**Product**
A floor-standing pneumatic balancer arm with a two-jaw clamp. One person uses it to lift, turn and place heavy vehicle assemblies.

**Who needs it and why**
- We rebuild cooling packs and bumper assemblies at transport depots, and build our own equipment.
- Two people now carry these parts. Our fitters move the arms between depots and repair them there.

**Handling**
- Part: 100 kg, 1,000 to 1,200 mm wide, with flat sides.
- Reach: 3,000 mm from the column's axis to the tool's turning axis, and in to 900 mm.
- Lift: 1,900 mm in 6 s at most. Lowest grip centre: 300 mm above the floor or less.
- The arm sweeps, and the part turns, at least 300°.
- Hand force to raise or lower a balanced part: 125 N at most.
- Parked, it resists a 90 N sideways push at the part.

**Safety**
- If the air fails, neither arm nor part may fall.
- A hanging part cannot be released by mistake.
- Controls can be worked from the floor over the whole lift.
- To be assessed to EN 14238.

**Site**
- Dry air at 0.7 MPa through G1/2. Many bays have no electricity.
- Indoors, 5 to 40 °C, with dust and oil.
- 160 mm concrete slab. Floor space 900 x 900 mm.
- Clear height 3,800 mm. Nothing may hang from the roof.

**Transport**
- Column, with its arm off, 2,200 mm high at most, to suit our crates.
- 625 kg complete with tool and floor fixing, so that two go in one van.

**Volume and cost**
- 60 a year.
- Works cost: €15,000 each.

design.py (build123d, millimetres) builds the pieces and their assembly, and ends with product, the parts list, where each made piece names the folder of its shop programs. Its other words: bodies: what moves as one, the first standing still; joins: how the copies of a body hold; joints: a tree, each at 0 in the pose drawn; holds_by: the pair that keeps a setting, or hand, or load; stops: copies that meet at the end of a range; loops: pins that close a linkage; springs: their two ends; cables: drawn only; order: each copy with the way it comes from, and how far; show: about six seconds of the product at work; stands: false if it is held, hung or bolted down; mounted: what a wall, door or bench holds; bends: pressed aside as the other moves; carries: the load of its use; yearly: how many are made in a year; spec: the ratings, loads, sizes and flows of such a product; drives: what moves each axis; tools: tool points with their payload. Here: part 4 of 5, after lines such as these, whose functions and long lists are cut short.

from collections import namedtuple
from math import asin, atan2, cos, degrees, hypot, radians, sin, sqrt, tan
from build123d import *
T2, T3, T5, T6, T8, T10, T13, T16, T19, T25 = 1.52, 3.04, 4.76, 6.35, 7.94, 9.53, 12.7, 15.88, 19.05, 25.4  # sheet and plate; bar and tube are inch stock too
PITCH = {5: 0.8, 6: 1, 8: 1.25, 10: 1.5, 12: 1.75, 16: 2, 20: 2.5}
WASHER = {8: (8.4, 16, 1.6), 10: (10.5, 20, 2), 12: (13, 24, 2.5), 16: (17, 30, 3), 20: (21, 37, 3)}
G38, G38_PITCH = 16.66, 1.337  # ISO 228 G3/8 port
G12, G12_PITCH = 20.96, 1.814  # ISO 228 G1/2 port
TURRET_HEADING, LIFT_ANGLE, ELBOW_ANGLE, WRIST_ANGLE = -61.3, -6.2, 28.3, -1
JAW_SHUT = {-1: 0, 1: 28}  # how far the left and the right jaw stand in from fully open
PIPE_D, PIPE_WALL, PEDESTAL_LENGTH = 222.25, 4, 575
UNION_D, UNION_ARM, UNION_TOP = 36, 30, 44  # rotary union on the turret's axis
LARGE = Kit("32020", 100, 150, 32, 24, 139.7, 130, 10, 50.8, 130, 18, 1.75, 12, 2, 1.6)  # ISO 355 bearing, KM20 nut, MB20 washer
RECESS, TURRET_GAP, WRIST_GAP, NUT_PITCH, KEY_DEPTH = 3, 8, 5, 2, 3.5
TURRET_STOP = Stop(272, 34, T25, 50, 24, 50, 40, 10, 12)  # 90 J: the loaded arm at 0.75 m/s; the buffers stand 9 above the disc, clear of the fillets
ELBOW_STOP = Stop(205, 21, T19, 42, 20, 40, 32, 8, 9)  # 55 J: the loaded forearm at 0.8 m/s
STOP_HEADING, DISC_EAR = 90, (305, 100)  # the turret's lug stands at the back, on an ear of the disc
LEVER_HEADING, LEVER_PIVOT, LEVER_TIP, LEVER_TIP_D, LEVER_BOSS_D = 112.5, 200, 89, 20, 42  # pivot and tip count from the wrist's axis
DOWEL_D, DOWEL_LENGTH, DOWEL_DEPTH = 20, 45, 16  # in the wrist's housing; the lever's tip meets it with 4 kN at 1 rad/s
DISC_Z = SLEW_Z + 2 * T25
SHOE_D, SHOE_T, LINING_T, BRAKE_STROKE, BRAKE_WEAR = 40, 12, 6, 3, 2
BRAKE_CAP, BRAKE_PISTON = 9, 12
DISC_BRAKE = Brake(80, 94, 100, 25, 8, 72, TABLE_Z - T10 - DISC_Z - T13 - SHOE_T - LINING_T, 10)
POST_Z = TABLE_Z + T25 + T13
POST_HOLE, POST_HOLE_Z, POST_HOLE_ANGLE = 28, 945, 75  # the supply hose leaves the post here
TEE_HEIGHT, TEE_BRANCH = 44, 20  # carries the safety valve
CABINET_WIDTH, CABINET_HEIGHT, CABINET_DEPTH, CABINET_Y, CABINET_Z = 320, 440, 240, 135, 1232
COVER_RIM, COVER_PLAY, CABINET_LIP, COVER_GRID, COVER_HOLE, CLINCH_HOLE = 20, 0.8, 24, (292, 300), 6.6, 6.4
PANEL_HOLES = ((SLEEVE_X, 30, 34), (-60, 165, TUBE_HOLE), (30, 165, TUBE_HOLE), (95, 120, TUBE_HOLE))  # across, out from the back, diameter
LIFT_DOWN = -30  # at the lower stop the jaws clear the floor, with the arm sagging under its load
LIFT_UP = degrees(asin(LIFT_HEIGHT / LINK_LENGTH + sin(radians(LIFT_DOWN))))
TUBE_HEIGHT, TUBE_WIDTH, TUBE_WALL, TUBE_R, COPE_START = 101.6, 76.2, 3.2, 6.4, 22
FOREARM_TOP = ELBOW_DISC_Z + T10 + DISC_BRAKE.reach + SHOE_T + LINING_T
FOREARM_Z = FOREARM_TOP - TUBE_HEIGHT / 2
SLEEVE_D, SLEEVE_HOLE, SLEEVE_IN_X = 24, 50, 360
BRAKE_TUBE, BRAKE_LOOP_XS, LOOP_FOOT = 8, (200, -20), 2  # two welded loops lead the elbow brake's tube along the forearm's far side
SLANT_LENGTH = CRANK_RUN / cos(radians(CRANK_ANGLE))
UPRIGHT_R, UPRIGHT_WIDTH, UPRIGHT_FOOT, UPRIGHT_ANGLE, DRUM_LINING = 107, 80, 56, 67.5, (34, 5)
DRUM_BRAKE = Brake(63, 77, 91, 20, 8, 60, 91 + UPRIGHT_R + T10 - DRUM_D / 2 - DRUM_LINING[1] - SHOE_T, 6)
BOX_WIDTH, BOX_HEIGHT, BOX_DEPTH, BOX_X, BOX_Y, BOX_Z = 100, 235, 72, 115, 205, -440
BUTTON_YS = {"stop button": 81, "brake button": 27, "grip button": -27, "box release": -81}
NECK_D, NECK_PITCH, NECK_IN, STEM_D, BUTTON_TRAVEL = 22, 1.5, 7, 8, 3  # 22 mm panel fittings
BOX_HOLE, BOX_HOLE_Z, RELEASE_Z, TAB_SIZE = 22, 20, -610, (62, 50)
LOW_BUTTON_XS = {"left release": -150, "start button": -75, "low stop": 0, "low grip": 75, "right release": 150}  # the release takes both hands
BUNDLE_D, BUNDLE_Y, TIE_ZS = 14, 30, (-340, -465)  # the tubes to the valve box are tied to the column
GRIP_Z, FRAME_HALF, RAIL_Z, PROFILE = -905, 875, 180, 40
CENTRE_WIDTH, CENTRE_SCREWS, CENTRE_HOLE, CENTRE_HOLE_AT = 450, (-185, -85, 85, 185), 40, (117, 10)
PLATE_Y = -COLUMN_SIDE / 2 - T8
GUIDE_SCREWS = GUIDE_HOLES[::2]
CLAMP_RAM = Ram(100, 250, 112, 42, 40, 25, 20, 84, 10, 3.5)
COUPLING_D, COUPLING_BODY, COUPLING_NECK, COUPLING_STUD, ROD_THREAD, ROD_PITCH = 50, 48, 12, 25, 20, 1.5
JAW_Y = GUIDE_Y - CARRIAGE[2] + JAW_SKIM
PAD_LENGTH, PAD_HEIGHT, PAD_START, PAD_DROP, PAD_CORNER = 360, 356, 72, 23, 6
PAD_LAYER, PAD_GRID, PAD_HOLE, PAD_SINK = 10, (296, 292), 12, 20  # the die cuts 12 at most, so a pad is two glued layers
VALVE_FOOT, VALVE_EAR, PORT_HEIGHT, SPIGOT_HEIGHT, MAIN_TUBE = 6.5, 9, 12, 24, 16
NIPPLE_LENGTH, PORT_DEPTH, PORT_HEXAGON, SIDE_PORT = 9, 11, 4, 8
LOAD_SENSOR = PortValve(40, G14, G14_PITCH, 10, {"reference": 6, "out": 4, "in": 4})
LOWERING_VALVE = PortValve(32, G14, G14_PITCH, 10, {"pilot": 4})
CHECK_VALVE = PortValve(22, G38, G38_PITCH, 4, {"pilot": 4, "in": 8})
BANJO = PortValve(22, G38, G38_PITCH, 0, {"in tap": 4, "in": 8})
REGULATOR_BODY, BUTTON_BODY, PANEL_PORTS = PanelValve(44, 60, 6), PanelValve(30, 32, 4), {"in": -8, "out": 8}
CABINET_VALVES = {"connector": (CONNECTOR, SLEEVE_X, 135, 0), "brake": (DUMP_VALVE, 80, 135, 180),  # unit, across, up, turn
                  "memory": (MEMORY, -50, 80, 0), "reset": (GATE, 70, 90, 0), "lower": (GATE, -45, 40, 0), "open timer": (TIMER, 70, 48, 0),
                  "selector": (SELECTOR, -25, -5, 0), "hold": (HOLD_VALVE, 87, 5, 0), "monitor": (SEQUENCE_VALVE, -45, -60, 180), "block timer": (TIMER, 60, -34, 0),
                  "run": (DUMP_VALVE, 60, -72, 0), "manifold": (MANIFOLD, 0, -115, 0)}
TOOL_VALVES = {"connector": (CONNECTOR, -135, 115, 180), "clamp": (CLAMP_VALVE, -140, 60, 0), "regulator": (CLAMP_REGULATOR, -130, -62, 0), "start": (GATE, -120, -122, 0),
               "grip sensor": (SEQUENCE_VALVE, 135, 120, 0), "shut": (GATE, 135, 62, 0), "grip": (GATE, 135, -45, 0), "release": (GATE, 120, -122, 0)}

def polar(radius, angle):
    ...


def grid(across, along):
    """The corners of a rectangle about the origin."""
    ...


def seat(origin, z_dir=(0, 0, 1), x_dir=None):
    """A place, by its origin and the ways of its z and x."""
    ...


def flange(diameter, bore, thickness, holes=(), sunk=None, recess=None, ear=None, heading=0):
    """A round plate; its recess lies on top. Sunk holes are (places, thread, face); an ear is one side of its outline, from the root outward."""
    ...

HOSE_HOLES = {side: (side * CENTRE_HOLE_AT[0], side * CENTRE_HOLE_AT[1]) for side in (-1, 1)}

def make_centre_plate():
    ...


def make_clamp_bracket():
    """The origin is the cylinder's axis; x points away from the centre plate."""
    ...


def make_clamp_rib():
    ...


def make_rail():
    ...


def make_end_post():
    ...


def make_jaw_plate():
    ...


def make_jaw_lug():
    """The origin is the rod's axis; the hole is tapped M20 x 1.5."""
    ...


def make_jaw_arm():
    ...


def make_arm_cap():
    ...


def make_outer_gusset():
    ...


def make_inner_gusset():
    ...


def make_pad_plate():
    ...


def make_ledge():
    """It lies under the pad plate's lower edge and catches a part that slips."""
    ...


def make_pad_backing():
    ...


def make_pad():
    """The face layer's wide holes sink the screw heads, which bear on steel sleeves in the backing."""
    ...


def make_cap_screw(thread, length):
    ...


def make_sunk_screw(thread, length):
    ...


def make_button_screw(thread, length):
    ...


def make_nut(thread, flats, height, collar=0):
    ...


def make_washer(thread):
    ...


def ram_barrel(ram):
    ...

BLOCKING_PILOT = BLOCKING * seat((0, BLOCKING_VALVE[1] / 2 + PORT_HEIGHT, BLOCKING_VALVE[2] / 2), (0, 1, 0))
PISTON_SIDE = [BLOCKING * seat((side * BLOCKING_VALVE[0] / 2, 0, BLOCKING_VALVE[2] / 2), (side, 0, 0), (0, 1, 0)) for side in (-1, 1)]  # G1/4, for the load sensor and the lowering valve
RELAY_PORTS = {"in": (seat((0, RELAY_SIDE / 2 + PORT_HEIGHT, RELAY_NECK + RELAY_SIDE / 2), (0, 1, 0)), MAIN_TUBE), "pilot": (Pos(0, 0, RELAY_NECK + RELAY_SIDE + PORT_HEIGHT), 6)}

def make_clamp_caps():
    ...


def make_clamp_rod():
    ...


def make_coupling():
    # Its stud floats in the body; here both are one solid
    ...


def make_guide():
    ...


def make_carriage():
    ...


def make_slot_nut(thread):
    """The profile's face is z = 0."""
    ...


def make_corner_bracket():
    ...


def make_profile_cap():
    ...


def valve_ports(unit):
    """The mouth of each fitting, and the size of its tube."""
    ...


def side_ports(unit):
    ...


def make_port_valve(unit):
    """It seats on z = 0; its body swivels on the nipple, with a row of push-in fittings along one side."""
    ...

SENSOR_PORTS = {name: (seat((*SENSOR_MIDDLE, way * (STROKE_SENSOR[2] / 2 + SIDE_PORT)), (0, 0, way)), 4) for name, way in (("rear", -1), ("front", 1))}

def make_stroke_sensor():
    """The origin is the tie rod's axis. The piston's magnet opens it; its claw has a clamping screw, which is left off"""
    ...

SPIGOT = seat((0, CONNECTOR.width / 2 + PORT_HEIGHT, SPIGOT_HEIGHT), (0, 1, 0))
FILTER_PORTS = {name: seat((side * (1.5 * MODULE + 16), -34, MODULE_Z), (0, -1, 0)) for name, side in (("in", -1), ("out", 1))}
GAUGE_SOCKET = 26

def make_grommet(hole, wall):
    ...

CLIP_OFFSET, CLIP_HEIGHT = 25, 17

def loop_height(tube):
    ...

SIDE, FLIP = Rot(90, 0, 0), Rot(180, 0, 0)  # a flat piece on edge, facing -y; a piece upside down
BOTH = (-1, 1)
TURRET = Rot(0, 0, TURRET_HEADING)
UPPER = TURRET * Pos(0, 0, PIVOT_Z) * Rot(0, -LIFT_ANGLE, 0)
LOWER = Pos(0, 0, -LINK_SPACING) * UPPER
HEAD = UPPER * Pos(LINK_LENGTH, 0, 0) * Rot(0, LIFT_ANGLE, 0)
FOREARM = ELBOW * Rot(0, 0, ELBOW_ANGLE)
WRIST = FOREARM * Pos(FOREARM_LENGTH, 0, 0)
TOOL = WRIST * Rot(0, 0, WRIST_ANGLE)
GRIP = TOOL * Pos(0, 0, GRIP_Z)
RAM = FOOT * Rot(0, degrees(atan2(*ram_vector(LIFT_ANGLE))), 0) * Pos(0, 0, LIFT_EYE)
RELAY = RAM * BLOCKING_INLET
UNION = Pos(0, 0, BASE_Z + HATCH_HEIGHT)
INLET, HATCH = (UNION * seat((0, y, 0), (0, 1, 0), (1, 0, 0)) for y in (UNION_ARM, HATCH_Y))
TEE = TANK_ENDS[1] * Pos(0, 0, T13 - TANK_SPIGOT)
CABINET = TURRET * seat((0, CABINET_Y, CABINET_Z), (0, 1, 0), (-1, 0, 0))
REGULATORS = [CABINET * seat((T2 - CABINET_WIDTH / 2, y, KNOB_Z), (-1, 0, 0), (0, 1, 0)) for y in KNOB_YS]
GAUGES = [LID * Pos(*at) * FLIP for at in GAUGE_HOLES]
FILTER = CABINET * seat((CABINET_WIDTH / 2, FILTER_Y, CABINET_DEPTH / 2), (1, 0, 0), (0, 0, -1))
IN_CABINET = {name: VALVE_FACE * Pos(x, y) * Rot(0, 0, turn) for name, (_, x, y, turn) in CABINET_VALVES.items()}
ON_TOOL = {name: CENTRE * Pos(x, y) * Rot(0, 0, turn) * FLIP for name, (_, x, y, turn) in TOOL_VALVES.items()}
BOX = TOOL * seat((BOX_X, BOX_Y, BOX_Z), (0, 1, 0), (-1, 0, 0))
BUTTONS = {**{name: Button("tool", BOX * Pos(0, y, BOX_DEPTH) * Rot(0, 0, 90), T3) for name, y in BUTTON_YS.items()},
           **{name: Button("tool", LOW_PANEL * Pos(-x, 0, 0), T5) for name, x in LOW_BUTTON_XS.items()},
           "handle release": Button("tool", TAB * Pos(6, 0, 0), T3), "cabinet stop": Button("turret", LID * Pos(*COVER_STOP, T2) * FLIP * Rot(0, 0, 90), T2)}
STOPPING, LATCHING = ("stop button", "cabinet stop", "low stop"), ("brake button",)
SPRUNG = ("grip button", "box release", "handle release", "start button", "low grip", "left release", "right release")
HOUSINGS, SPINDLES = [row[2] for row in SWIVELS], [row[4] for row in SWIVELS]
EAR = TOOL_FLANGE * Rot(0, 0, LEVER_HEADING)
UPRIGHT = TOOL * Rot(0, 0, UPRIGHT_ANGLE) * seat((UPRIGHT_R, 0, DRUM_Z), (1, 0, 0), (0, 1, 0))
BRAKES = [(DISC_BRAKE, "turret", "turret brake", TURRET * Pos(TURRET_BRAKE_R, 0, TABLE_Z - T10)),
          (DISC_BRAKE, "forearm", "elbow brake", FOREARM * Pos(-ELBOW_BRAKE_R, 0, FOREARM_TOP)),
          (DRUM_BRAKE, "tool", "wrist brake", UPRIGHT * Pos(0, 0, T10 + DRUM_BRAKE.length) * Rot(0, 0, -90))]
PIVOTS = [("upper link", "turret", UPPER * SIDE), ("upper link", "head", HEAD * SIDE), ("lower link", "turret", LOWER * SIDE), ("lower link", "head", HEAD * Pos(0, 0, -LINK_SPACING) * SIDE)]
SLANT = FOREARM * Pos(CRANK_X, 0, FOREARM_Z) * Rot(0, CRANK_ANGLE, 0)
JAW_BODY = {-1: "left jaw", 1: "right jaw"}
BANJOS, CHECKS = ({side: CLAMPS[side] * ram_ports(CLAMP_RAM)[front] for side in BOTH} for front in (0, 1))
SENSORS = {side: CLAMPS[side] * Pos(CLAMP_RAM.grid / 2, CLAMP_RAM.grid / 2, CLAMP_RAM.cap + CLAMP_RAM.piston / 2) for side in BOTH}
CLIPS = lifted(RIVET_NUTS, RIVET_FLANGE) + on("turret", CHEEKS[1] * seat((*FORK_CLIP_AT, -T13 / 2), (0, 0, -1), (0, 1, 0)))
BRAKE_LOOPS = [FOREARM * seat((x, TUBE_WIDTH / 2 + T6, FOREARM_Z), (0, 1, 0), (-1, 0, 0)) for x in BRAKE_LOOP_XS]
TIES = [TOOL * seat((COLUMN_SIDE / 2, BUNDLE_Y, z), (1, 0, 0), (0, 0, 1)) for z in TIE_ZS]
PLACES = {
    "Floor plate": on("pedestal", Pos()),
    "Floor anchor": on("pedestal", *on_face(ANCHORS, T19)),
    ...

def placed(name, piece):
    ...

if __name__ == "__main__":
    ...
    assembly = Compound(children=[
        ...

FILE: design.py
        *placed("Centre plate", make_centre_plate()),  # Centre plate
        *placed("Plate grommet", make_grommet(CENTRE_HOLE, T8)),  # Plate grommet
        *placed("Clamp bracket", make_clamp_bracket()),  # Clamp bracket
        *placed("Clamp rib", make_clamp_rib()),  # Clamp rib
        *placed("Rail", make_rail()),  # Rail
        *placed("Rail nut", make_slot_nut(8)),  # Rail nut
        *placed("Rail washer", make_washer(8)),  # Rail washer
        *placed("Rail screw", make_cap_screw(8, 20)),  # Rail screw
        *placed("End post", make_end_post()),  # End post
        *placed("Profile cap", make_profile_cap()),  # Profile cap
        *placed("Corner bracket", make_corner_bracket()),  # Corner bracket
        *placed("Corner nut", make_slot_nut(8)),  # Corner nut
        *placed("Corner washer", make_washer(8)),  # Corner washer
        *placed("Corner screw", make_cap_screw(8, 20)),  # Corner screw
        *placed("Guide", make_guide()),  # Guide
        *placed("Guide nut", make_slot_nut(6)),  # Guide nut
        *placed("Guide screw", make_cap_screw(6, 25)),  # Guide screw
        *placed("Carriage", make_carriage()),  # Carriage
        *placed("Clamp cylinder caps", make_clamp_caps()),  # Clamp cylinder caps
        *placed("Clamp cylinder barrel", ram_barrel(CLAMP_RAM)),  # Clamp cylinder barrel
        *placed("Clamp cylinder screw", make_cap_screw(10, 30)),  # Clamp cylinder screw
        *placed("Check valve", make_port_valve(CHECK_VALVE)),  # Check valve
        *placed("Banjo fitting", make_port_valve(BANJO)),  # Banjo fitting
        *placed("Stroke sensor", make_stroke_sensor()),  # Stroke sensor
        *placed("Clamp cylinder rod", make_clamp_rod()),  # Clamp cylinder rod
        *placed("Jam nut", make_nut(20, 30, 10)),  # Jam nut
        *placed("Coupling", make_coupling()),  # Coupling
        *placed("Jaw lug", make_jaw_lug()),  # Jaw lug
        *placed("Jaw plate", make_jaw_plate()),  # Jaw plate
        *placed("Carriage screw", make_sunk_screw(8, 25)),  # Carriage screw
        *placed("Jaw arm", make_jaw_arm()),  # Jaw arm
        *placed("Arm cap", make_arm_cap()),  # Arm cap
        *placed("Outer gusset", make_outer_gusset()),  # Outer gusset
        *placed("Inner gusset", make_inner_gusset()),  # Inner gusset
        *placed("Pad plate", make_pad_plate()),  # Pad plate
        *placed("Ledge", make_ledge()),  # Ledge
        *placed("Pad backing", make_pad_backing()),  # Pad backing
        *placed("Pad", make_pad()),  # Pad
        *placed("Pad sleeve", flange(PAD_HOLE, WASHER[8][0], PAD_LAYER)),  # Pad sleeve
        *placed("Pad washer", make_washer(8)),  # Pad washer
        *placed("Pad screw", make_button_screw(8, 25)),  # Pad screw
    ])


# ================================================================ the product
S235, S355, DC01, CRMO = "mild steel S235", "structural steel S355", "steel DC01", "alloy steel 42CrMo4"
PROFILE_ALLOY, NBR, LINING = "aluminium 6063-T6", "rubber NBR", "moulded brake lining"
YELLOW, BLACK, GREY, ZINC, ALUMINIUM, RUBBER = "#e9c400 paint", "black paint", "light grey paint", "zinc steel", "aluminium", "black rubber"
LIFT_UNIT = "ISO 15552 tie-rod air cylinder, bore 200, stroke 450, 1 MPa, cushioned, low-friction seals (breakaway 0.005 MPa at most), with MP6 foot eye, ISO 8139 rod eye, silencer, and G3/4 blocking and excess-flow valve with two G1/4 ports on the piston side"
CLAMP_UNIT = "tie-rod air cylinder, bore 100, rod 25, stroke 250, 1 MPa, cushioned, magnetic piston, G3/8 ports"
DISC_BRAKE_UNIT = "spring-applied air-released tandem brake cylinder, bore 80, 4200 N, with quick-exhaust valve"
DRUM_BRAKE_UNIT = "spring-applied air-released tandem brake cylinder, bore 63, 1800 N, with quick-exhaust valve"
PIVOT_UNIT = "sealed spherical roller bearing 22208-2RS, 40 x 80 x 28"
STOP_UNIT = "latching mushroom head for an air valve, 22 mm"
LATCH_UNIT = "push-on push-off head for an air valve, 22 mm"
BUTTON_UNIT = "spring-return head for an air valve, 22 mm"
GUIDE_UNIT = "linear roller guide size 25, 1660 long, with two long flanged carriages, 990 N m each"
X, Y, Z, NX, NY, NZ = (1, 0, 0), (0, 1, 0), (0, 0, 1), (-1, 0, 0), (0, -1, 0), (0, 0, -1)


def made(folder, material, finish):
    return {"folder": folder, "material": material, "finish": finish}


def bought(name, finish, material, grams, *threads):
    return {"bought": name, "finish": finish, "material": material, "grams": grams, **({"threads": list(threads)} if threads else {})}


def thread(male, diameter, at, start, end, pitch=None):
    return {"male": male, "d": diameter, "pitch": pitch or PITCH[diameter], "from": [*at, start], "to": [*at, end]}


NECK_THREAD = thread(True, NECK_D, (0, 0), 0, -T3 - NECK_IN, NECK_PITCH)
NECK_SOCKET = thread(False, NECK_D, (0, 0), 0, -NECK_IN - 3, NECK_PITCH)


def brake_threads(brake):
    return [thread(False, brake.screw, at, 0, -2 * brake.screw) for at in grid(brake.grid, brake.grid)]


def buffer_stud(stop):
    return thread(True, stop.thread, (0, 0), 0, -stop.stud)


def nipple_thread(unit):
    return thread(True, unit.thread, (0, 0), 0, -NIPPLE_LENGTH, unit.pitch)


def port_thread(place, diameter, pitch, deep=PORT_DEPTH):
    return {"male": False, "d": diameter, "pitch": pitch, "from": point(place), "to": point(place, 0, 0, -deep)}


def point(frame, *at):
    return [round(value, 3) for value in (frame * Pos(*at or (0, 0, 0))).position]


def way(frame, direction):
    return [round(value, 6) for value in ((frame * Pos(*direction)).position - frame.position).normalized()]


def names(name, *numbers):
    """Copies of a piece: those numbered, or all."""
    return [f"{name}-{number}" for number in numbers or range(1, len(PLACES[name]) + 1)]


def place_of(copy):
    name, _, number = copy.rpartition("-")
    return PLACES[name][int(number) - 1][1]


def put(name, *numbers, own=Z, travel=60):
    """Steps that bring copies in, each along a way of its own; those that come the same way share a step."""
    steps = {}
    for copy in names(name, *numbers):
        steps.setdefault(tuple(way(place_of(copy), own)), []).append(copy)
    return [{"put": copies, "from": list(direction), "travel": travel} for direction, copies in steps.items()]


def singly(name, *numbers, own=Z, travel=60):
    """One step for each copy: round a column, they can't come in together."""
    return [step for number in numbers or span(1, len(PLACES[name])) for step in put(name, number, own=own, travel=travel)]


def bring(copies, frame, direction, travel):
    return [{"put": copies, "from": way(frame, direction), "travel": travel}]


def steered(copy, frame, *moves):
    """A step with several straight moves in a frame, from the copy's place outward."""
    return {"put": [copy], "path": [[round(v, 3) for v in (frame * Pos(*move)).position - frame.position] for move in moves]}


def first(*copies):
    return [{"put": list(copies)}]


def group(name, steps, frame, direction, travel):
    """Built aside, then brought in."""
    return [{"group": name, "steps": steps}, *bring([f"@{name}"], frame, direction, travel)]


def span(start, count):
    return range(start, start + count)


def cartridge(row, size, number, housing_name, spindle_name):
    """A swivel on the bench: both bearings, the seal, the spindle, and the nut that sets the preload."""
    frame, near, far = HOUSINGS[row], 2 * number - 1, 2 * number
    return [*first(f"{housing_name}-1"),
            *bring([f"{size} bearing cup-{near}", f"{size} bearing cone-{near}"], frame, Z, 80), *bring([f"{size} bearing cup-{far}", f"{size} bearing cone-{far}"], frame, NZ, 80),
            *put(f"{size} seal", number), *put(spindle_name, travel=220), *put(f"{size} tab washer", number, own=NZ), *put(f"{size} locknut", number)]


def brake_unit(size, number):
    return [f"{size} brake {part}-{number}" for part in ("body", "plunger", "spring")]


def boss_bearings(pivot):
    frame, near, far = PIVOTS[pivot - 1][2], 2 * pivot - 1, 2 * pivot
    return [*bring([f"Pivot bearing outer-{near}", f"Pivot bearing inner-{near}"], frame, Z, 40), *put("Pivot sleeve", pivot, own=NZ, travel=160),
            *bring([f"Pivot bearing outer-{far}", f"Pivot bearing inner-{far}"], frame, NZ, 40)]


def pinned(pivot):
    pair = (2 * pivot - 1, 2 * pivot)
    return [*put("Pivot spacer", *pair, travel=40), *put("Pivot pin", pivot, travel=230), *put("Pin washer", *pair), *put("Pin screw", *pair)]


BUTTON_UNITS = {name: [bezel, head] for name, bezel, head in zip(STOPPING + LATCHING + SPRUNG, names("Stop bezel") + names("Latch bezel") + names("Button bezel"),
                                                                 names("Stop button") + names("Latch button") + names("Push button"))}
BUTTON_VALVES = dict(zip(STOPPING + LATCHING + SPRUNG, names("Stop valve") + names("Button valve")))


def button(name):
    return [*bring(BUTTON_UNITS[name], BUTTONS[name].place, Z, 40), *bring([BUTTON_VALVES[name]], BUTTONS[name].place, NZ, 60)]


def jaw(side):
    number = 1 + (side > 0)
    pair, four = span(2 * number - 1, 2), span(4 * number - 3, 4)
    steps = [*first(f"Jaw plate-{number}"), *put("Jaw lug", number, own=X), *put("Jaw arm", *pair), *put("Arm cap", *pair),
             *put("Outer gusset", *pair, own=(1, 1, 0)), *put("Inner gusset", *pair, own=(1, 1, 0)), *put("Pad plate", number), *put("Ledge", number, own=NZ),
             *put("Pad backing", number), *put("Pad", number), *put("Pad sleeve", *four), *put("Pad washer", *four), *put("Pad screw", *four)]
    return [{"group": JAW_BODY[side], "steps": steps}, {"put": [f"@{JAW_BODY[side]}"], "path": [[(COUPLING_STUD + 5) * v for v in way(GRIP, (side, 0, 0))], [120 * v for v in way(GRIP, NY)]]},
            *put("Carriage screw", *span(8 * number - 7, 8))]


def rail(number):
    """A rail with its slot nuts slid in from one end."""
    screws = span(len(GUIDE_SCREWS) * (number - 1) + 1, len(GUIDE_SCREWS))
    nuts = [*names("Guide nut", *screws), *names("Rail nut", *span(4 * number - 3, 4)), *names("Corner nut", 2 * number - 1, 2 * number)]
    return [*first(f"Rail-{number}"), *bring(nuts, GRIP, X, 2 * FRAME_HALF),
            *bring([f"Guide-{number}"], GRIP, NY, 60), *put("Guide screw", *screws), *bring([f"Carriage-{number}"], GRIP, NX, 200), *bring([f"Carriage-{number + 2}"], GRIP, X, 200)]


def end_post(number):
    return [*first(f"End post-{number}"), *bring(names("Corner nut", number + 4, number + 6), GRIP, Z, 400), *put("Profile cap", 2 * number - 1, 2 * number)]


ORDER = [
    *first("Floor plate-1"), *put("Floor anchor", travel=130),
    *group("pedestal", [*first("Base plate-1"), *put("Pedestal tube"), *put("Stiffening ring", travel=280), *put("Base gusset", own=(1, 1, 0)), *put("Hatch collar"), *put("Pedestal flange"), *put("Jack screw")], Pos(), Z, 100),
    *put("Base washer"), *put("Base bolt"),
    *group("inlet", [*first("Inlet socket-1"), *put("Hatch cover"), *put("Rotary union", own=NY, travel=30), *put("Inlet fitting", travel=30)], HATCH, Z, 160), *put("Hatch screw"),
    *group("slewing unit", [*cartridge(0, "Turret", 1, "Turret housing", "Turret spindle"), *put("Slewing flange", own=NZ), *put("Turret housing screw")], Pos(), Z, 100),
    *group("disc", [*first("Turret disc-1"), *put("Turret lug", own=Y), *put("Turret buffer", travel=30)], Pos(), Z, 200), *put("Slewing screw", travel=80), *put("Grease nipple", 1),
    *put("Turret table", own=NZ), *put("Table screw"),
    *group("post", [*first("Post flange-1"), *put("Post"), *put("Post cap"), *put("Foot plate", own=(-1, 0.2, 0)), *put("Striker", own=NY, travel=100), *put("Tank lug", 1, 2, own=X), *put("Cabinet saddle", own=Y), *put("Cabinet bar"), *put("Post grommet", travel=20)], Pos(), Z, 150),
    *group("turret brake", [*first(*brake_unit("Disc", 1)), *put("Brake shoe", 1, own=NZ), *put("Disc lining", 1, own=NZ), *put("Brake bracket"), *put("Turret brake screw")], TURRET, X, 200),
    *singly("Table washer"), *singly("Bracket bolt", travel=80), *singly("Table bolt", travel=70), *singly("Table nut", travel=20),
    *group("fork", [*first("Fork base-1"), *put("Fork cheek", own=Y), *put("Fork roof")], Pos(), Z, 60), *put("Fork screw"), *put("Hose clip", 5), *put("Fork clip screw"),
    *group("lower link", [*first("Link tube-2"), *bring(["Link boss-3"], LOWER, NX, 80), *bring(["Link boss-4"], LOWER, X, 80), *boss_bearings(3), *boss_bearings(4), *put("Rivet nut", 1, 2), *put("Hose clip", 1, 2), *put("Clip screw", 1, 2)], LOWER, X, 250), *pinned(3),
    *group("upper link", [*first("Link tube-1"), *bring(["Link boss-1"], UPPER, NX, 80), *bring(["Link boss-2"], UPPER, X, 80), *put("Tail plate", 1), *put("Tail plate", 2, own=NZ), *put("Tail tie", own=NX, travel=300),
                          *boss_bearings(1), *boss_bearings(2)], UPPER, X, 1000), *pinned(1),
    {"put": ["Lift cylinder caps-1", "Lift cylinder barrel-1", "Lift cylinder rod-1"], "path": [[160 * v for v in way(TURRET, NX)], [0, 0, -120], [500 * v for v in way(TURRET, NX)]]},
    *put("Foot pin", travel=100), *bring(names("Eye spacer"), UPPER, Z, 120), *put("Tail pin", travel=120), *put("Eye washer", travel=20), *put("Eye screw", travel=30), *put("Relay", travel=30),
    *put("Load sensor", travel=20), *put("Lowering valve", travel=20),
    *group("reservoir", [*first("Tank shell-1"), *put("Tank end"), *put("Tank lug", 3, 4, own=X), *put("Tank drain"), *put("Tank tee"), *put("Safety valve")], TURRET, (-0.2, -1, 0), 150), *put("Tank bolt"), *put("Tank nut", travel=20),
    *group("cabinet", [*first("Cabinet wrap-1"), *put("Cabinet panel", 1), *put("Cabinet panel", 2, own=NZ),
                        *[steered(copy, CABINET, (0, 0, -10), (-x / 4, 0, 0), (0, 0, 40)) for copy, (x, _) in zip(names("Cover nut"), grid(*COVER_GRID))],
                        *[steered(copy, CABINET, (-40, 0, 0), (0, 0, 200)) for copy in names("Filter nut")],
                        *put("Sleeve grommet", travel=20), *put("Tube grommet", travel=20), *put("Filter regulator"), *put("Filter screw", travel=100)], CABINET, Z, 100),
    *group("valves", [*first("Valve plate-1"), *[step for name in ("Manifold", "Supply monitor", "Dump valve", "Memory valve", "Two-pressure valve", "Pilot valve", "Delay valve", "Hold valve", "Cabinet connector") for step in put(name)],
                      *put("Shuttle valve", 1), *put("Valve screw", *span(1, 2 * len(CABINET_VALVES)))], CABINET, Z, 280),
    *put("Cabinet screw"), *[steered(copy, CABINET, (40, 0, 0), (0, 0, 200)) for copy in names("Balance regulator")], *put("Regulator knob"),
    *group("cover", [*first("Cabinet cover-1"), *put("Gauge"), *put("Gauge socket"), *button("cabinet stop")], CABINET, Z, 80), *put("Cover screw", travel=20),
    *group("head", [*first("Middle deck-1"), *put("Head cheek", 1), *put("Head cheek", 2, own=NZ), *put("Top deck"), *put("Elbow lug", own=Y), *put("Elbow buffer", travel=30),
                    *group("elbow swivel", [*cartridge(1, "Arm", 1, "Elbow housing", "Elbow spindle"), *put("Elbow cap", own=NZ), *put("Cap screw")], Pos(), NZ, 260),
                    *put("Elbow disc"), *put("Elbow screw"), *put("Grease nipple", 2), *put("Elbow hub", own=NZ), *put("Hub screw")], TURRET, X, 250), *pinned(2), *pinned(4),
    *group("forearm", [*first("Forearm tube-1"), *put("Crank slant", own=X), *put("Crank stub", own=X), *put("Forearm flange", own=NZ), *put("Forearm foot", own=NZ), *put("Forearm cap"),
                       *put("Rear side plate"), *put("Crank side plate", 1), *put("Crank side plate", 2, own=NZ), *put("Brake shelf"), *put("Shelf rib", own=Y), *put("Brake tube loop"), *put("Slot grommet", travel=20), *put("Arm grommet", travel=20),
                       *group("elbow brake", [*first(*brake_unit("Disc", 2)), *put("Brake shoe", 2, own=NZ), *put("Disc lining", 2, own=NZ)], FOREARM, NX, 150), *put("Elbow brake screw")], Pos(), Z, 100), *put("Foot screw"),
    *group("wrist", [*cartridge(2, "Arm", 2, "Wrist housing", "Wrist spindle"), *put("Wrist flange", own=NZ), *put("Wrist screw"), *put("Grease nipple", 3), *put("Arm dowel"),
                     *group("tool flange", [*first("Tool flange-1"), *put("Brake upright", own=Y), *put("Wrist lug", own=Y), *put("Lever post"), *singly("Wrist buffer", travel=12),
                                            *put("Stop lever"), *put("Lever washer"), *put("Lever screw")], Pos(), NZ, 150), *put("Tool flange screw")], Pos(), NZ, 80),
    steered("Wrist bolt-2", WRIST * Rot(0, 0, UPRIGHT_ANGLE), (0, 0, -51), (0, 150, 0)), *singly("Wrist bolt", 1, *span(3, 6), travel=51),
    *singly("Flange washer", *span(1, 8), travel=20), *singly("Flange nut", *span(1, 8), travel=20),
    *group("drop column", [*first("Drop column-1"), *put("Column flange"), *put("Column cap"), *put("Centre plate"), *put("Clamp bracket", own=X), *put("Clamp rib", own=(1, 1, 0)), *put("Handle stay", own=Z),
                           *put("Handle", own=Y), *put("Release tab", own=X), *put("Button panel", own=NY, travel=150), *put("Box stay", own=NX), *group("valve box", [*first("Valve box-1"), *put("Lid post", travel=80)], TOOL, NX, 20), *put("Box grommet", travel=20),
                           *group("buttons", [*first("Box lid-1"), *[step for name in BUTTON_YS for step in button(name)]], BOX, Z, 80), *put("Lid screw"),
                           *[step for name in ("handle release", *LOW_BUTTON_XS) for step in button(name)],
                           *put("Rivet nut", 3, 4), *put("Hose clip", 3, 4), *put("Clip screw", 3, 4), *put("Cable tie"), *put("Plate grommet", travel=20),
                           *[steered(copy, TOOL, (0, 20, 0), (-250, 0, 0)) for copy in ("Clamp valve-1", "Tool connector-1")], *put("Clamp regulator"), *put("Grip sensor"), *put("Shuttle valve", *span(2, 4)),
                           *singly("Valve screw", *span(2 * len(CABINET_VALVES) + 1, 2 * len(TOOL_VALVES)), travel=20)], Pos(), NZ, 80),
    steered("Column bolt-3", EAR, (0, 0, 110), (150, 0, 0)), *singly("Column bolt", 1, 2, *span(4, 5), travel=46),
    *singly("Flange washer", *span(9, 8), travel=20), *singly("Flange nut", *span(9, 8), travel=20),
    *group("wrist brake", [*first(*brake_unit("Drum", 1)), *put("Brake shoe", 3, own=NZ), *put("Drum lining", own=X)], UPRIGHT, Z, 60), *put("Wrist brake screw", travel=110),
    # The upper guide is the datum: the lower rail and the corners are tightened last, once the jaws have been run along their stroke.
    *group("upper rail", rail(1), GRIP, NY, 150), *group("lower rail", rail(2), GRIP, NY, 150), *singly("Rail washer", travel=10), *singly("Rail screw", travel=24),
    *group("left post", end_post(1), GRIP, NX, 60), *group("right post", end_post(2), GRIP, X, 60), *bring(names("Corner bracket"), GRIP, Y, 60), *put("Corner washer", travel=10), *put("Corner screw", travel=22),
    *[step for number, side in enumerate(BOTH, 1) for step in group(f"{JAW_BODY[side]} cylinder", [
        *first(*[f"Clamp cylinder {part}-{number}" for part in ("caps", "barrel", "rod")]), *put("Jam nut", number), *put("Coupling", number),
        *put("Check valve", number), *put("Banjo fitting", number), *put("Stroke sensor", number, own=Y)], GRIP, NY, 150)],
    *put("Clamp cylinder screw", travel=35), *jaw(-1), *jaw(1),
]


def joined(how, one, *others):
    """Joins from one copy to others; a name without a number means all copies of that piece."""
    return [[one, copy, how] for other in others for copy in (names(other) if other in PLACES else [other])]


def paired(how, name, other, *numbers):
    """Joins between like-numbered copies of two pieces."""
    return [[f"{name}-{number}", f"{other}-{number}", how] for number in numbers or span(1, len(PLACES[name]))]


def shared(how, name, other, each):
    """Joins from each copy of a piece to its own run of copies of another."""
    return [[f"{name}-{k // each + 1}", copy, how] for k, copy in enumerate(names(other))]


# Seats, threads, and the brake tracks on both discs and the drum stay bare; here each piece has one finish
# Welds are MAG fillets, and TIG on the sheet boxes; their beads are left off
# Socket screws are class 12.9 (10.9 if countersunk) and bolts 8.8, with full-height lock nuts of class 8; every screw in a tapped hole, and each coupling's stud, goes in with medium thread locker.
JOINS = [
    *joined("weld", "Pedestal tube-1", "Base plate", "Stiffening ring", "Base gusset", "Pedestal flange", "Hatch collar"), *joined("weld", "Base plate-1", "Base gusset"),
    *joined("weld", "Hatch cover-1", "Inlet socket"), *joined("weld", "Turret disc-1", "Turret lug"), *joined("weld", "Striker-1", "Foot plate"),
    *joined("weld", "Post-1", "Post flange", "Post cap", "Foot plate", "Cabinet saddle", "Tank lug-1", "Tank lug-2"), *joined("weld", "Post flange-1", "Foot plate"),
    *paired("weld", "Cabinet saddle", "Cabinet bar"), *joined("weld", "Fork base-1", "Fork cheek"), *joined("weld", "Fork roof-1", "Fork cheek"),
    *joined("weld", "Tank shell-1", "Tank end", "Tank lug-3", "Tank lug-4"), *joined("weld", "Cabinet wrap-1", "Cabinet panel"), *joined("press", "Cabinet wrap-1", "Cover nut", "Filter nut"),
    *shared("weld", "Link tube", "Link boss", 2), *joined("weld", "Link tube-1", "Tail plate"), *joined("weld", "Link boss-1", "Tail plate"), *joined("weld", "Tail tie-1", "Tail plate"),
    *joined("weld", "Top deck-1", "Head cheek", "Elbow lug"), *joined("weld", "Middle deck-1", "Head cheek"),
    *joined("weld", "Forearm tube-1", "Forearm foot", "Forearm cap", "Rear side plate", "Crank side plate", "Crank slant", "Brake shelf", "Shelf rib"), *joined("weld", "Brake shelf-1", "Shelf rib"),
    *joined("weld", "Crank stub-1", "Crank slant", "Crank side plate", "Forearm flange"), *joined("weld", "Tool flange-1", "Brake upright", "Wrist lug", "Lever post"),
    *joined("weld", "Rear side plate-2", "Brake tube loop"), *joined("glue", "Drop column-1", "Cable tie"), *paired("clamp", "Stroke sensor", "Clamp cylinder caps"),
    *joined("weld", "Drop column-1", "Column flange", "Column cap", "Centre plate", "Handle stay"), *joined("weld", "Centre plate-1", "Clamp bracket", "Clamp rib", "Handle"), *paired("weld", "Clamp bracket", "Clamp rib"),
    *joined("weld", "Handle-1", "Handle stay", "Box stay", "Release tab", "Button panel"), *joined("weld", "Valve box-1", "Box stay", "Lid post"),
    *paired("weld", "Jaw plate", "Jaw lug"), *shared("weld", "Jaw plate", "Jaw arm", 2), *shared("weld", "Pad plate", "Jaw arm", 2), *paired("weld", "Jaw arm", "Arm cap"), *paired("weld", "Pad plate", "Ledge"),
    *paired("weld", "Jaw arm", "Outer gusset"), *paired("weld", "Jaw arm", "Inner gusset"), *shared("weld", "Jaw plate", "Outer gusset", 2), *shared("weld", "Jaw plate", "Inner gusset", 2),
    *joined("press", "Turret housing-1", "Turret bearing cup", "Turret seal"), *joined("press", "Elbow housing-1", *names("Arm bearing cup", 1, 2), "Arm seal-1"),
    *joined("press", "Wrist housing-1", *names("Arm bearing cup", 3, 4), "Arm seal-2", "Arm dowel-1"),
    *shared("press", "Link boss", "Pivot bearing outer", 2), *shared("press", "End post", "Profile cap", 2),
    *joined("crimp", "Link tube-2", *names("Rivet nut", 1, 2)), *joined("crimp", "Drop column-1", *names("Rivet nut", 3, 4)),
    *paired("glue", "Disc lining", "Brake shoe"), *joined("glue", "Drum lining-1", "Brake shoe-3"), *paired("glue", "Pad", "Pad backing"), *paired("glue", "Pad backing", "Pad plate"),
]


def dead_angle(stop):
    """From a lug to the striker's middle, where its flank meets the dome of a buffer."""
    dome = stop.lug / 2 + stop.height - stop.d / 2
    return degrees(atan2(dome, stop.radius) + asin((stop.striker + stop.d) / 2 / hypot(stop.radius, dome)))


def swing(dead, middle, now):
    """A swivel's range: a full turn, less the dead angle at both ends."""
    return [round(middle - 180 + dead - now, 2), round(middle + 180 - dead - now, 2)]


def hinge(name, fixed, moving, frame, axis, **more):
    return {"name": name, "type": "hinge", "on": fixed, "moves": moving, "at": point(frame), "axis": way(frame, axis), **more}


def slide(name, fixed, moving, frame, axis, travel):
    return {"name": name, "type": "slide", "on": fixed, "moves": moving, "at": point(frame), "axis": way(frame, axis), "range": travel}

SWINGS = {"turret": swing(dead_angle(TURRET_STOP), STOP_HEADING, TURRET_HEADING), "elbow": swing(dead_angle(ELBOW_STOP), 0, ELBOW_ANGLE),
          "wrist": swing(degrees(asin((DOWEL_D + LEVER_TIP_D) / 2 / LEVER_TIP)), 0, WRIST_ANGLE)}
STRIKES = {"turret": [[buffer, "Striker-1"] for buffer in names("Turret buffer", 2, 1)], "elbow": [[buffer, "Elbow hub-1"] for buffer in names("Elbow buffer")],
           "wrist": 2 * [["Stop lever-1", "Arm dowel-1"]]}
LIFT_RANGE = [LIFT_DOWN - LIFT_ANGLE, LIFT_UP - LIFT_ANGLE]
JAW_RANGES = {side: [-JAW_SHUT[side], CLAMP_RAM.stroke - JAW_SHUT[side]] for side in BOTH}
FREE = {f"{name} brake": BRAKE_STROKE for name in SWINGS}
PAYLOAD = 100
GRIP_POINT = point(GRIP, 0, JAW_Y - T13 - PAD_START - PAD_LENGTH / 2, -PAD_DROP)


Port = namedtuple("Port", "body place tube")  # the mouth of a push-in fitting, looking out, and the size of its tube


def out_of(port):
    return [port.body, point(port.place), way(port.place, Z)]


def into(port):
    return [port.body, point(port.place), way(port.place, NZ)]


def via(body, frame, at, direction):
    return [body, point(frame, *at), way(frame, direction)]


def hose(diameter, *stations, finish="black rubber"):
    return {"d": diameter, "finish": finish, "through": list(stations)}


def fitting(body, frame, ports, name):
    place, tube = ports[name]
    return Port(body, frame * place, tube)


def cabinet_port(name, port):
    return fitting("turret", IN_CABINET[name], valve_ports(CABINET_VALVES[name][0]), port)


def tool_port(name, port):
    return fitting("tool", ON_TOOL[name], valve_ports(TOOL_VALVES[name][0]), port)


def back_port(body, place, valve, port):
    return Port(body, place * Pos(0, PANEL_PORTS[port], -valve.length - 6) * FLIP, valve.tube)


def button_port(name, port):
    return back_port(BUTTONS[name].body, BUTTONS[name].place, BUTTON_BODY, port)


def regulator_port(number, port):
    return back_port("turret", REGULATORS[number], REGULATOR_BODY, port)


def gauge_port(number):
    return Port("turret", GAUGES[number] * Pos(0, 0, -T2 - GAUGE_SOCKET) * FLIP, 6)


def filter_port(name):
    return Port("turret", FILTER * FILTER_PORTS[name], MAIN_TUBE)


def relay_port(name):
    return fitting("lift barrel", RELAY, RELAY_PORTS, name)


def sensor_port(name):
    return fitting("lift barrel", RAM * PISTON_SIDE[0], side_ports(LOAD_SENSOR), name)


def brake_port(number):
    brake, body, _, place = BRAKES[number]
    return Port(body, place * seat((0, brake.side / 2 + PORT_HEIGHT, BRAKE_CAP - brake.length), (0, 1, 0)), BRAKE_TUBE)


def check_port(side, name):
    return fitting("tool", CHECKS[side], side_ports(CHECK_VALVE), name)


def banjo_port(side, name):
    return fitting("tool", BANJOS[side], side_ports(BANJO), name)


def stroke_port(side, name):
    return fitting("tool", SENSORS[side], SENSOR_PORTS, name)


BLOCKING_PORT, LOWERING_PORT = Port("lift barrel", RAM * BLOCKING_PILOT, 4), fitting("lift barrel", RAM * PISTON_SIDE[1], side_ports(LOWERING_VALVE), "pilot")


def link(start, end, *between, finish="black rubber"):
    """A tube between two fittings, which are of one size."""
    assert start.tube == end.tube
    return hose(start.tube, out_of(start), *between, into(end), finish=finish)


def inside(start, end, *between):
    """The same, inside the cabinet."""
    return link(start, end, *between, finish="blue plastic")


def crown(start, end, most=55):
    """The top of the arch between two fittings that face the same way."""
    run = end.place.position - start.place.position
    rise = min(run.length / 2, most)
    return via(start.body, Pos(sum(((port.place * Pos(0, 0, rise)).position for port in (start, end)), Vector()) / 2), (0, 0, 0), run)


def arch(start, end, most=55):
    return link(start, end, crown(start, end, most))


def in_cabinet(start, end, most=55):
    ports = cabinet_port(*start), cabinet_port(*end)
    return inside(*ports, crown(*ports, most))


def on_tool(start, end):
    return arch(tool_port(*start), tool_port(*end))


def behind(x, y, z, direction):
    """A station behind the centre plate."""
    return via("tool", GRIP, (x, y, z), direction)


def across(start, end, y, z):
    """From a valve left of the drop column, round its back, to one on the right."""
    return link(tool_port(*start), tool_port(*end), behind(0, y, z, X))


def to_clamp(start, side, aside, end, *between):
    """From a valve through a grommet of the centre plate to a clamp cylinder; aside is its place in the grommet."""
    x, z = (middle + step for middle, step in zip(HOSE_HOLES[side], aside))
    start, mouth = tool_port(*start), Port("tool", GRIP * seat((x, 0, z), Y), end.tube)
    return link(start, end, *between or [crown(start, mouth), into(mouth)], *[behind(x, PLATE_Y + step, z, NY) for step in (T8 + 3, -3)])


def panel_hole(hole, end, going, aside=(0, 0)):
    """Through a grommet of the cabinet's top (end 1) or bottom (-1), going up (1) or down (-1)."""
    x, z, _ = PANEL_HOLES[hole]
    return [via("turret", CABINET, (x + aside[0], end * CABINET_HEIGHT / 2 + going * step, z + aside[1]), (0, going, 0)) for step in (-8, 8)]


def clipped(number, going):
    body, place = CLIPS[number]
    return [via(body, place, (going * step, CLIP_OFFSET, CLIP_HEIGHT), (going, 0, 0)) for step in (-10, 10)]


def looped(body, places, tube):
    return [via(body, place, (step, 0, loop_height(tube)), X) for place in places for step in (-7, 7)]


def to_cylinder(start, number, end):
    """One of the five pilot tubes from the cabinet, through its top, to the valves on the lift cylinder."""
    aside = polar(6, 72 * number)
    return link(cabinet_port(*start), end, via("turret", CABINET, (-45 + aside[0], 130, 165 + aside[1]), (-0.3, 1, 0)), *panel_hole(1, 1, 1, aside),
                via("turret", TURRET, (-130, 335 + 2 * aside[1], 1560 + 2 * aside[0]), NX))


def box_tube_to(end, name, port, aside=0):
    """Inside the valve box: from the bundle at its top (end 1) or bottom (-1) to a button's fitting."""
    x, y = -PANEL_PORTS[port], BUTTON_YS[name]
    run = [via("tool", BOX, (x + aside, y + 22 * end, BOX_HOLE_Z - 6), (0, -end, 0))] * (end * y < BOX_HEIGHT / 4)
    return hose(BUTTON_BODY.tube, via("tool", BOX, (x / 3, end * (BOX_HEIGHT / 2 - 6), BOX_HOLE_Z - 4), (0, -end, -0.3)), *run, into(button_port(name, port)))


def to_fan(port, *stations):
    return hose(port.tube, out_of(port), *stations)


# Where the bundles of 4 mm tubes fan out: above the valves, beside them, and at the release button on the handle.
UPPER_FAN, LOWER_FAN = via("tool", TOOL, (20, 95, -715), (0.5, -0.1, 1)), via("tool", TOOL, (120, 165, -850), (0, 0.5, 1))
TAB_FAN = via("tool", TOOL, (-105, 178, -626), (1, 0.1, -0.5))

# All air, no electrics. Supply: dry air at 0.7 MPa (120 Nl/min on average, 1100 at full lift speed), G1/2 at the pedestal -> rotary union -> hollow spindle -> service unit.
# Manifold, behind its non-return valve: reservoir (8 litres, with gauge, safety valve and drain), relay, both balance regulators, run valve, memory and start button.
# RUN holds itself: start button, or RUN -> low stop -> stop on the box -> "enable" -> stop on the cabinet -> supply monitor (0.55 MPa, piloted ahead of the non-return valve) -> run valve.
#   A stop or a failing supply drops the run valve, which dumps RUN in the cabinet: in about 0.1 s (0.3 from the handle) the lift is blocked, the brakes are on and the jaws' supply is gone.
#   Only the start button, on the handle, brings RUN back. Without air, the lowering valve's hand button lets the arm down and the check valves' hand bleeds free the jaws.
# Brakes: RUN -> latched brake button -> pilot of the brake valve, which passes RUN to all three brake cylinders. They hold without air.
# Lift: no-load (0.39 MPa) or load regulator (set to the part: 0.53 MPa at 100 kg) -> selector -> relay -> blocking valve -> rod side of the cylinder; the other side breathes.
#   RUN -> delay of 4 s -> hold valve -> pilot that holds the blocking valve open. The excess-flow valve shuts if the arm runs away. No tube lies on the piston's side of these two.
# Jaws: RUN -> clamp regulator -> 5/3 valve and its throttles -> cylinders. Shut pilot: either grip button, or LOADED. With neither pilot the valve vents.
#   A check valve in each front port keeps the grip whatever tube fails, and keeps air from passing between the cylinders; the open line pilots it.
# SET: a grip button is held, and the shut line has reached 0.35 MPa, which it does only once the jaws stand. It latches the memory at LOADED, and the selector at the load pressure.
#   Both valves are detented, so no stop, lost signal or loss of air changes the balance. Only RESET does, and it overrides SET. RESET is SET DOWN or EMPTY.
# EMPTY: RUN -> both stroke sensors in series. The jaws have shut on nothing; if a part was freed by hand, this happens before the lift is unblocked.
# RELEASE: RUN -> either pair of release buttons, in series. RELEASE and LOADED -> hold valve, which blocks the cylinder, and lowering valve: the arm creeps down at 50 mm/s.
# SET DOWN: the load sensor reads the blocked cylinder at a port of its own, against the no-load pressure. It passes once the cylinder is 0.04 MPa under that:
#   the part's whole weight, whatever it is, and 28 kg of the arm's then rest on something. A second after the memory is UNLOADED, RELEASE goes on to the open pilot.
CABLES = [
    # Supply
    link(Port("pedestal", UNION * Pos(0, 0, UNION_TOP), MAIN_TUBE), filter_port("in"), via("pedestal", Pos(), (0, 0, DISC_Z), Z), via("turret", TURRET, (0, 0, POST_Z), Z),
         *[via("turret", TURRET * Rot(0, 0, POST_HOLE_ANGLE), (x, 0, POST_HOLE_Z), X) for x in (PIPE_D / 2 - 10, PIPE_D / 2 + 5)],
         via("turret", TURRET, (35, 270, 920), (-0.2, 1, 0)), via("turret", TURRET, (-135, 372, 945), (-1, 0.1, 0.5))),
    link(filter_port("out"), cabinet_port("manifold", "in"), via("turret", TURRET, (-205, 130, 1030), (-0.1, -0.1, -1)), via("turret", TURRET, (-145, 200, 925), (0.9, 1, 0)),
         *panel_hole(3, -1, 1), via("turret", CABINET, (88, -135, 101), (-0.1, 1, -1))),
    link(cabinet_port("manifold", "tank"), Port("turret", TEE * Pos(0, 0, TEE_HEIGHT), 10), via("turret", CABINET, (85, -30, 145), Y), *panel_hole(3, 1, 1),
         via("turret", TURRET, (-160, 120, 1500), (-0.3, -1, -0.1)), via("turret", TURRET, (-155, -100, 1500), (0.3, -1, 0.1)), via("turret", TURRET, (-55, -215, 1535), (1, -0.7, 0))),
    inside(cabinet_port("manifold", "gauge"), gauge_port(0)),
    in_cabinet(("manifold", "run"), ("run", "in")),
    in_cabinet(("manifold", "control"), ("connector", "supply")),
    in_cabinet(("manifold", "control"), ("memory", "in")),
    # RUN, in the cabinet
    in_cabinet(("manifold", "ahead"), ("monitor", "pilot")),
    inside(cabinet_port("connector", "enable"), button_port("cabinet stop", "in"), via("turret", CABINET, (-45, 0, 140), (0.2, -1, 0.1))),
    inside(button_port("cabinet stop", "out"), cabinet_port("monitor", "in")),
    in_cabinet(("monitor", "out"), ("run", "pilot")),
    in_cabinet(("run", "out"), ("connector", "run")),
    # Brakes
    in_cabinet(("run", "out"), ("brake", "in")),
    in_cabinet(("connector", "brake"), ("brake", "pilot")),
    in_cabinet(("brake", "out"), ("connector", "brakes")),
    link(cabinet_port("brake", "out"), brake_port(0), via("turret", CABINET, (40, 20, 195), NY), *panel_hole(2, -1, -1), via("turret", TURRET, (40, 245, 830), (0.6, -0.6, -1))),
    # Lift
    link(cabinet_port("manifold", "relay"), relay_port("in"), via("turret", CABINET, (25, -20, 165), Y), *panel_hole(2, 1, 1), via("turret", TURRET, (-200, 260, 1640), (-1, -0.3, 0.1))),
    inside(cabinet_port("manifold", "no load"), regulator_port(0, "in"), via("turret", CABINET, (-55, 20, 110), Y)),
    inside(cabinet_port("manifold", "load"), regulator_port(1, "in"), via("turret", CABINET, (-60, -85, 110), (0, 1, 0.6))),
    *[inside(regulator_port(k, "out"), cabinet_port("selector", name)) for k, name in enumerate(("no load", "load"))],
    inside(cabinet_port("selector", "out"), gauge_port(1)),
    to_cylinder(("selector", "out"), 0, relay_port("pilot")),
    *[in_cabinet(("connector", "run tap"), ("block timer", port)) for port in ("in", "pilot")],
    in_cabinet(("block timer", "out"), ("hold", "in")),
    to_cylinder(("hold", "out"), 1, BLOCKING_PORT),
    # Memory
    in_cabinet(("connector", "set"), ("memory", "set")),
    in_cabinet(("connector", "empty"), ("reset", "a")),
    in_cabinet(("reset", "out"), ("memory", "reset")),
    in_cabinet(("memory", "loaded"), ("connector", "loaded")),
    in_cabinet(("memory", "loaded"), ("selector", "load pilot")),
    in_cabinet(("memory", "unloaded"), ("selector", "no load pilot")),
    # Set-down interlock
    in_cabinet(("selector", "load pilot"), ("lower", "a")),
    in_cabinet(("connector", "release"), ("lower", "b")),
    in_cabinet(("lower", "out"), ("hold", "pilot")),
    to_cylinder(("lower", "out"), 3, LOWERING_PORT),
    arch(LOWERING_PORT, sensor_port("in")),
    to_cylinder(("selector", "no load"), 2, sensor_port("reference")),
    to_cylinder(("reset", "b"), 4, sensor_port("out")),
    in_cabinet(("memory", "unloaded"), ("open timer", "pilot")),
    in_cabinet(("connector", "release"), ("open timer", "in")),
    in_cabinet(("open timer", "out"), ("connector", "open")),
    # The sleeve. Between the fork's clip and the link's it has a loop of 490; the top of the lift takes 420.
    # Its other loops hang outside the head and the wrist's brake and stop, and give way to them near the ends of the swings.
    link(Port("turret", IN_CABINET["connector"] * SPIGOT, SLEEVE_D), Port("tool", ON_TOOL["connector"] * SPIGOT, SLEEVE_D), *panel_hole(0, 1, 1), *clipped(4, 1),
         via("turret", TURRET, (75, 130, 1720), (1, 0.4, 1)), via("lower link", LOWER, (220, 165, 15), (1, 0, -0.65)), via("lower link", LOWER, (285, 105, -50), (0.3, -1, -0.4)), *clipped(0, -1),
         via("lower link", LOWER, (880, 25, -195), X), *clipped(1, -1), via("head", HEAD, (-20, 20, -400), (1, 0, -0.3)), via("head", HEAD, (220, 20, -425), (1, 0.2, 0.1)),
         via("forearm", FOREARM, (298, 0, -165), (0.3, 0, 1)), via("forearm", FOREARM, (322, 0, 10), (0.1, 0, 1)), via("forearm", FOREARM, (SLEEVE_IN_X - 1, 0, FOREARM_TOP - TUBE_HEIGHT), (0.55, 0, 1)),
         via("forearm", FOREARM, (470, 0, FOREARM_Z + 5), X), via("forearm", FOREARM, (1020, 0, FOREARM_Z - 8), X), via("forearm", SLANT, (SLANT_LENGTH / 2, 0, TUBE_HEIGHT / 2), (0.66, 0, 0.75)),
         via("forearm", WRIST, (95, 25, 140), (1, 0.6, -0.85)), via("forearm", WRIST, (120, 160, 40), (-0.2, 1, -0.9)), via("forearm", WRIST, (60, 240, -65), (-0.6, 0.3, -1)), via("tool", TOOL, (-30, 235, -170), (-1, -0.6, -0.6)),
         via("tool", TOOL, (-125, 110, -195), (-0.2, -1, -0.2)), via("tool", TOOL, (-95, 15, -245), (0.6, -0.6, -1)), *clipped(2, 1), *clipped(3, 1), via("tool", TOOL, (-100, -10, -680), (-1, -0.5, -0.9))),
    # Its branch to the elbow brake leaves it in a short slack loop, which lies nearly level under the forearm, and runs back along the forearm above the head and its stop.
    hose(BRAKE_TUBE, via("forearm", FOREARM, (312, 0, -12), (-0.7, -0.5, 0.6)), via("forearm", FOREARM, (270, -35, 10), (-1, -0.8, -0.3)), via("forearm", FOREARM, (203, -25, -25), (-0.3, 1, -0.3)),
         via("forearm", FOREARM, (262, 45, 5), (1, 0.1, 0.5)), via("forearm", FOREARM, (298, 51, 90), (0, 0, 1)), *looped("forearm", BRAKE_LOOPS, BRAKE_TUBE),
         via("forearm", FOREARM, (-115, 105, 135), (-1, 0.1, -0.2)), into(brake_port(1))),
    # Wrist brake
    link(tool_port("connector", "brakes"), brake_port(2), via("tool", TOOL, (-150, 60, -715), (0.5, 0, 1)), via("tool", TOOL, (-95, 35, -420), (-0.1, 0, 1)), via("tool", TOOL, (-190, 25, -260), (-0.1, 0, 1)),
         via("tool", TOOL, (-160, 80, -100), (0.5, 0.6, 0.8)), via("tool", TOOL, (-70, 145, -62), (1, 0.2, 0))),
    # RUN, on the handle
    link(tool_port("connector", "supply"), button_port("start button", "in"), behind(-85, 75, -20, NZ)),
    link(button_port("start button", "out"), tool_port("start", "a")),
    on_tool(("regulator", "in tap"), ("start", "b")),
    link(tool_port("start", "out"), button_port("low stop", "in"), behind(-65, 80, -140, (1, 0.6, -0.4))),
    to_fan(button_port("low stop", "out"), behind(5, 100, -50, Z), UPPER_FAN),
    link(tool_port("start", "b"), button_port("left release", "in")),
    arch(button_port("left release", "in"), button_port("low grip", "in")),
    # Upper bundle: both sides of the box's stop, RUN, and the brake button's pilot
    *[to_fan(tool_port("connector", line), behind(-50, 90 + 6 * k, 135, (1, 0.2, 0.5)), UPPER_FAN) for k, line in enumerate(("enable", "brake", "run tap"))],
    hose(BUNDLE_D, UPPER_FAN, via("tool", TOOL, (64, 40, -570), (0.1, -0.2, 1)), *looped("tool", TIES[::-1], BUNDLE_D),
         via("tool", TOOL, (85, 150, -225), (0.3, 1, 0)), *[via("tool", BOX, (0, BOX_HEIGHT / 2 + step, BOX_HOLE_Z), NY) for step in (8, -6)]),
    *[box_tube_to(1, name, port) for name in ("stop button", "brake button") for port in PANEL_PORTS],
    *[arch(button_port(start, "in"), button_port(end, "in"), 26) for start, end in (("brake button", "grip button"), ("grip button", "box release"))],
    # Lower bundle: the box's grip button, and its release by way of the button on the handle
    box_tube_to(-1, "box release", "out"), box_tube_to(-1, "grip button", "out", -6),
    *[to_fan(tool_port(name, "a"), LOWER_FAN) for name in ("grip", "release")],
    hose(BUNDLE_D, LOWER_FAN, via("tool", TOOL, (BOX_X, BOX_Y + BOX_HOLE_Z, -720), Z), *[via("tool", BOX, (0, step - BOX_HEIGHT / 2, BOX_HOLE_Z), Y) for step in (-8, 6)]),
    *[to_fan(button_port("handle release", port), TAB_FAN) for port in PANEL_PORTS],
    hose(10, TAB_FAN, via("tool", TOOL, (-30, 205, -655), (1, 0.3, -0.05)), via("tool", TOOL, (BOX_X - 6, BOX_Y + BOX_HOLE_Z, -652), X)),
    # RELEASE
    arch(button_port("left release", "out"), button_port("right release", "in"), 45),
    link(button_port("right release", "out"), tool_port("release", "b")),
    link(tool_port("connector", "release"), tool_port("release", "out"), behind(0, 85, 0, (1, 0, -0.8))),
    on_tool(("connector", "open"), ("clamp", "open pilot")),
    # Grip and SET
    link(button_port("low grip", "out"), tool_port("grip", "b")),
    on_tool(("grip", "out"), ("shut", "b")),
    on_tool(("shut", "b"), ("grip sensor", "in")),
    across(("connector", "loaded"), ("shut", "a"), 78, 85),
    across(("clamp", "shut pilot"), ("shut", "out"), 72, 55),
    across(("clamp", "shut tap"), ("grip sensor", "pilot"), 112, 80),
    across(("connector", "set"), ("grip sensor", "out"), 78, 112),
    # EMPTY
    to_clamp(("regulator", "in tap"), -1, (12, 5), stroke_port(-1, "front")),
    link(stroke_port(-1, "rear"), stroke_port(1, "front"), behind(62, -80, 0, NZ)),
    to_clamp(("connector", "empty"), -1, (2, 8), stroke_port(1, "rear")),
    # Jaws
    link(tool_port("connector", "run"), tool_port("regulator", "in"), behind(-160, 95, 30, NZ)),
    on_tool(("regulator", "out"), ("clamp", "in")),
    to_clamp(("clamp", "shut"), -1, (-9, -6), check_port(-1, "in")),
    to_clamp(("clamp", "shut"), 1, (9, -4), check_port(1, "in"), behind(0, 85, 30, X)),
    to_clamp(("clamp", "open"), -1, (3, -9), banjo_port(1, "in")),
    to_clamp(("clamp", "open"), 1, (-6, -6), banjo_port(-1, "in"), behind(0, 100, 40, X)),
    *[link(banjo_port(-side, "in tap"), check_port(side, "pilot")) for side in BOTH],
]

product = {
    "name": "Pneumatic balancer manipulator with a two-jaw clamp",
    "yearly": 60,
    "pieces": {
        "Floor plate": made("floor_plate", S235, "#6b5a42 paint"),
        "Floor anchor": bought("wedge anchor M16 x 125 with nut and washer", ZINC, "steel", 110),
        "Base plate": made("base_plate", S235, YELLOW),
        "Base washer": {"bought": "ISO7089 M16"},
        "Base bolt": {"bought": "ISO4017 M16x35"},
        "Jack screw": {"bought": "ISO4026 M16x20"},
        "Pedestal tube": made("pedestal_tube", S355, YELLOW),
        "Stiffening ring": made("stiffening_ring", S355, YELLOW),
        "Hatch collar": made("hatch_collar", S355, YELLOW),
        "Hatch cover": made("hatch_cover", S235, YELLOW),
        "Hatch screw": {"bought": "ISO4762 M6x16"},
        "Inlet socket": made("inlet_socket", S235, YELLOW),
        "Inlet fitting": bought("push-in fitting G1/2 for 16 mm tube", "nickel", "brass", 60, thread(True, G12, (0, 0), 0, -11, G12_PITCH)),
        "Rotary union": bought("rotary air union, elbow type, G1/2 to a push-in stem for 16 mm tube", "nickel", "brass", 330,
                               {"male": True, "d": G12, "pitch": G12_PITCH, "from": [0, UNION_ARM, 0], "to": [0, UNION_ARM + 11, 0]}),
        "Base gusset": made("base_gusset", S235, YELLOW),
        "Pedestal flange": made("pedestal_flange", S235, YELLOW),
        "Slewing flange": made("slewing_flange", S355, YELLOW),
        "Turret housing": made("turret_housing", S355, YELLOW),
        "Turret housing screw": {"bought": "ISO4762 M10x40"},
        "Turret disc": made("turret_disc", S235, YELLOW),
        "Turret lug": made("turret_lug", S235, YELLOW),
        "Turret buffer": bought("rubber stop buffer 50 x 40 with M10 stud, 90 J", RUBBER, "rubber NR", 130, buffer_stud(TURRET_STOP)),
        "Slewing screw": {"bought": "ISO10642 M12x60"},
        "Turret spindle": made("turret_spindle", CRMO, "steel"),
        "Turret bearing cup": bought("tapered roller bearing 32020, 100 x 150 x 32", "steel", "steel", 640),
        "Turret bearing cone": bought("tapered roller bearing 32020, 100 x 150 x 32", "steel", "steel", 1270),
        "Turret seal": bought("radial lip seal 130 x 150 x 10", RUBBER, "rubber NBR", 70),
        "Turret tab washer": bought("tab washer MB20", "steel", "steel", 70),
        "Turret locknut": bought("locknut KM20, M100 x 2", "steel", "steel", 700, thread(False, LARGE.bore, (0, 0), 0, LARGE.nut_h, NUT_PITCH)),
        "Grease nipple": bought("grease nipple DIN 71412 M6", ZINC, "steel", 4, thread(True, 6, (0, 0), 0, -5.5)),
        "Turret table": made("turret_table", S355, YELLOW),
        "Table screw": {"bought": "ISO4762 M16x45"},
        "Table washer": {"bought": "ISO7089 M12"},
        "Bracket bolt": {"bought": "ISO4017 M12x70"},
        "Table bolt": {"bought": "ISO4017 M12x60"},
        "Table nut": {"bought": "ISO7040 M12"},
        "Brake bracket": made("brake_bracket", S235, YELLOW),
        "Turret brake screw": {"bought": "ISO10642 M8x20"},
        "Disc brake body": bought(DISC_BRAKE_UNIT, ALUMINIUM, "aluminium", 1300, *brake_threads(DISC_BRAKE)),
        "Disc brake plunger": bought(DISC_BRAKE_UNIT, "chrome", "steel", 750, thread(True, 12, (0, 0), -DISC_BRAKE.reach, 1 - SHOE_T - DISC_BRAKE.reach)),
        "Disc brake spring": bought(DISC_BRAKE_UNIT, "steel", "spring steel", 550),
        "Drum brake body": bought(DRUM_BRAKE_UNIT, ALUMINIUM, "aluminium", 730),
        "Drum brake plunger": bought(DRUM_BRAKE_UNIT, "chrome", "steel", 450, thread(True, 12, (0, 0), -DRUM_BRAKE.reach, 1 - SHOE_T - DRUM_BRAKE.reach)),
        "Drum brake spring": bought(DRUM_BRAKE_UNIT, "steel", "spring steel", 220),
        "Brake shoe": made("brake_shoe", S235, ZINC),
        "Disc lining": bought("moulded friction lining, disc 39 x 6, friction 0.45", "#3a2c20 plastic", LINING, 14),
        "Drum lining": bought("moulded friction lining, radiused segment 34 x 19, friction 0.45", "#3a2c20 plastic", LINING, 7),
        "Post flange": made("post_flange", S355, YELLOW),
        "Post": made("post", S355, YELLOW),
        "Post grommet": bought("rubber grommet for a 28 mm hole", RUBBER, "rubber", 5),
        "Post cap": made("post_cap", S235, YELLOW),
        "Foot plate": made("foot_plate", S355, YELLOW),
        "Striker": made("striker", S355, YELLOW),
        "Fork base": made("fork_base", S235, YELLOW),
        "Fork cheek": made("fork_cheek", S355, YELLOW),
        "Fork roof": made("fork_roof", S235, YELLOW),
        "Fork screw": {"bought": "ISO4762 M16x35"},
        "Tank shell": made("tank_shell", S235, YELLOW),
        "Tank end": made("tank_end", S235, YELLOW),
        "Tank drain": bought("drain valve G3/8", "brass", "brass", 40, thread(True, G38, (0, 0), 0, -9, G38_PITCH)),
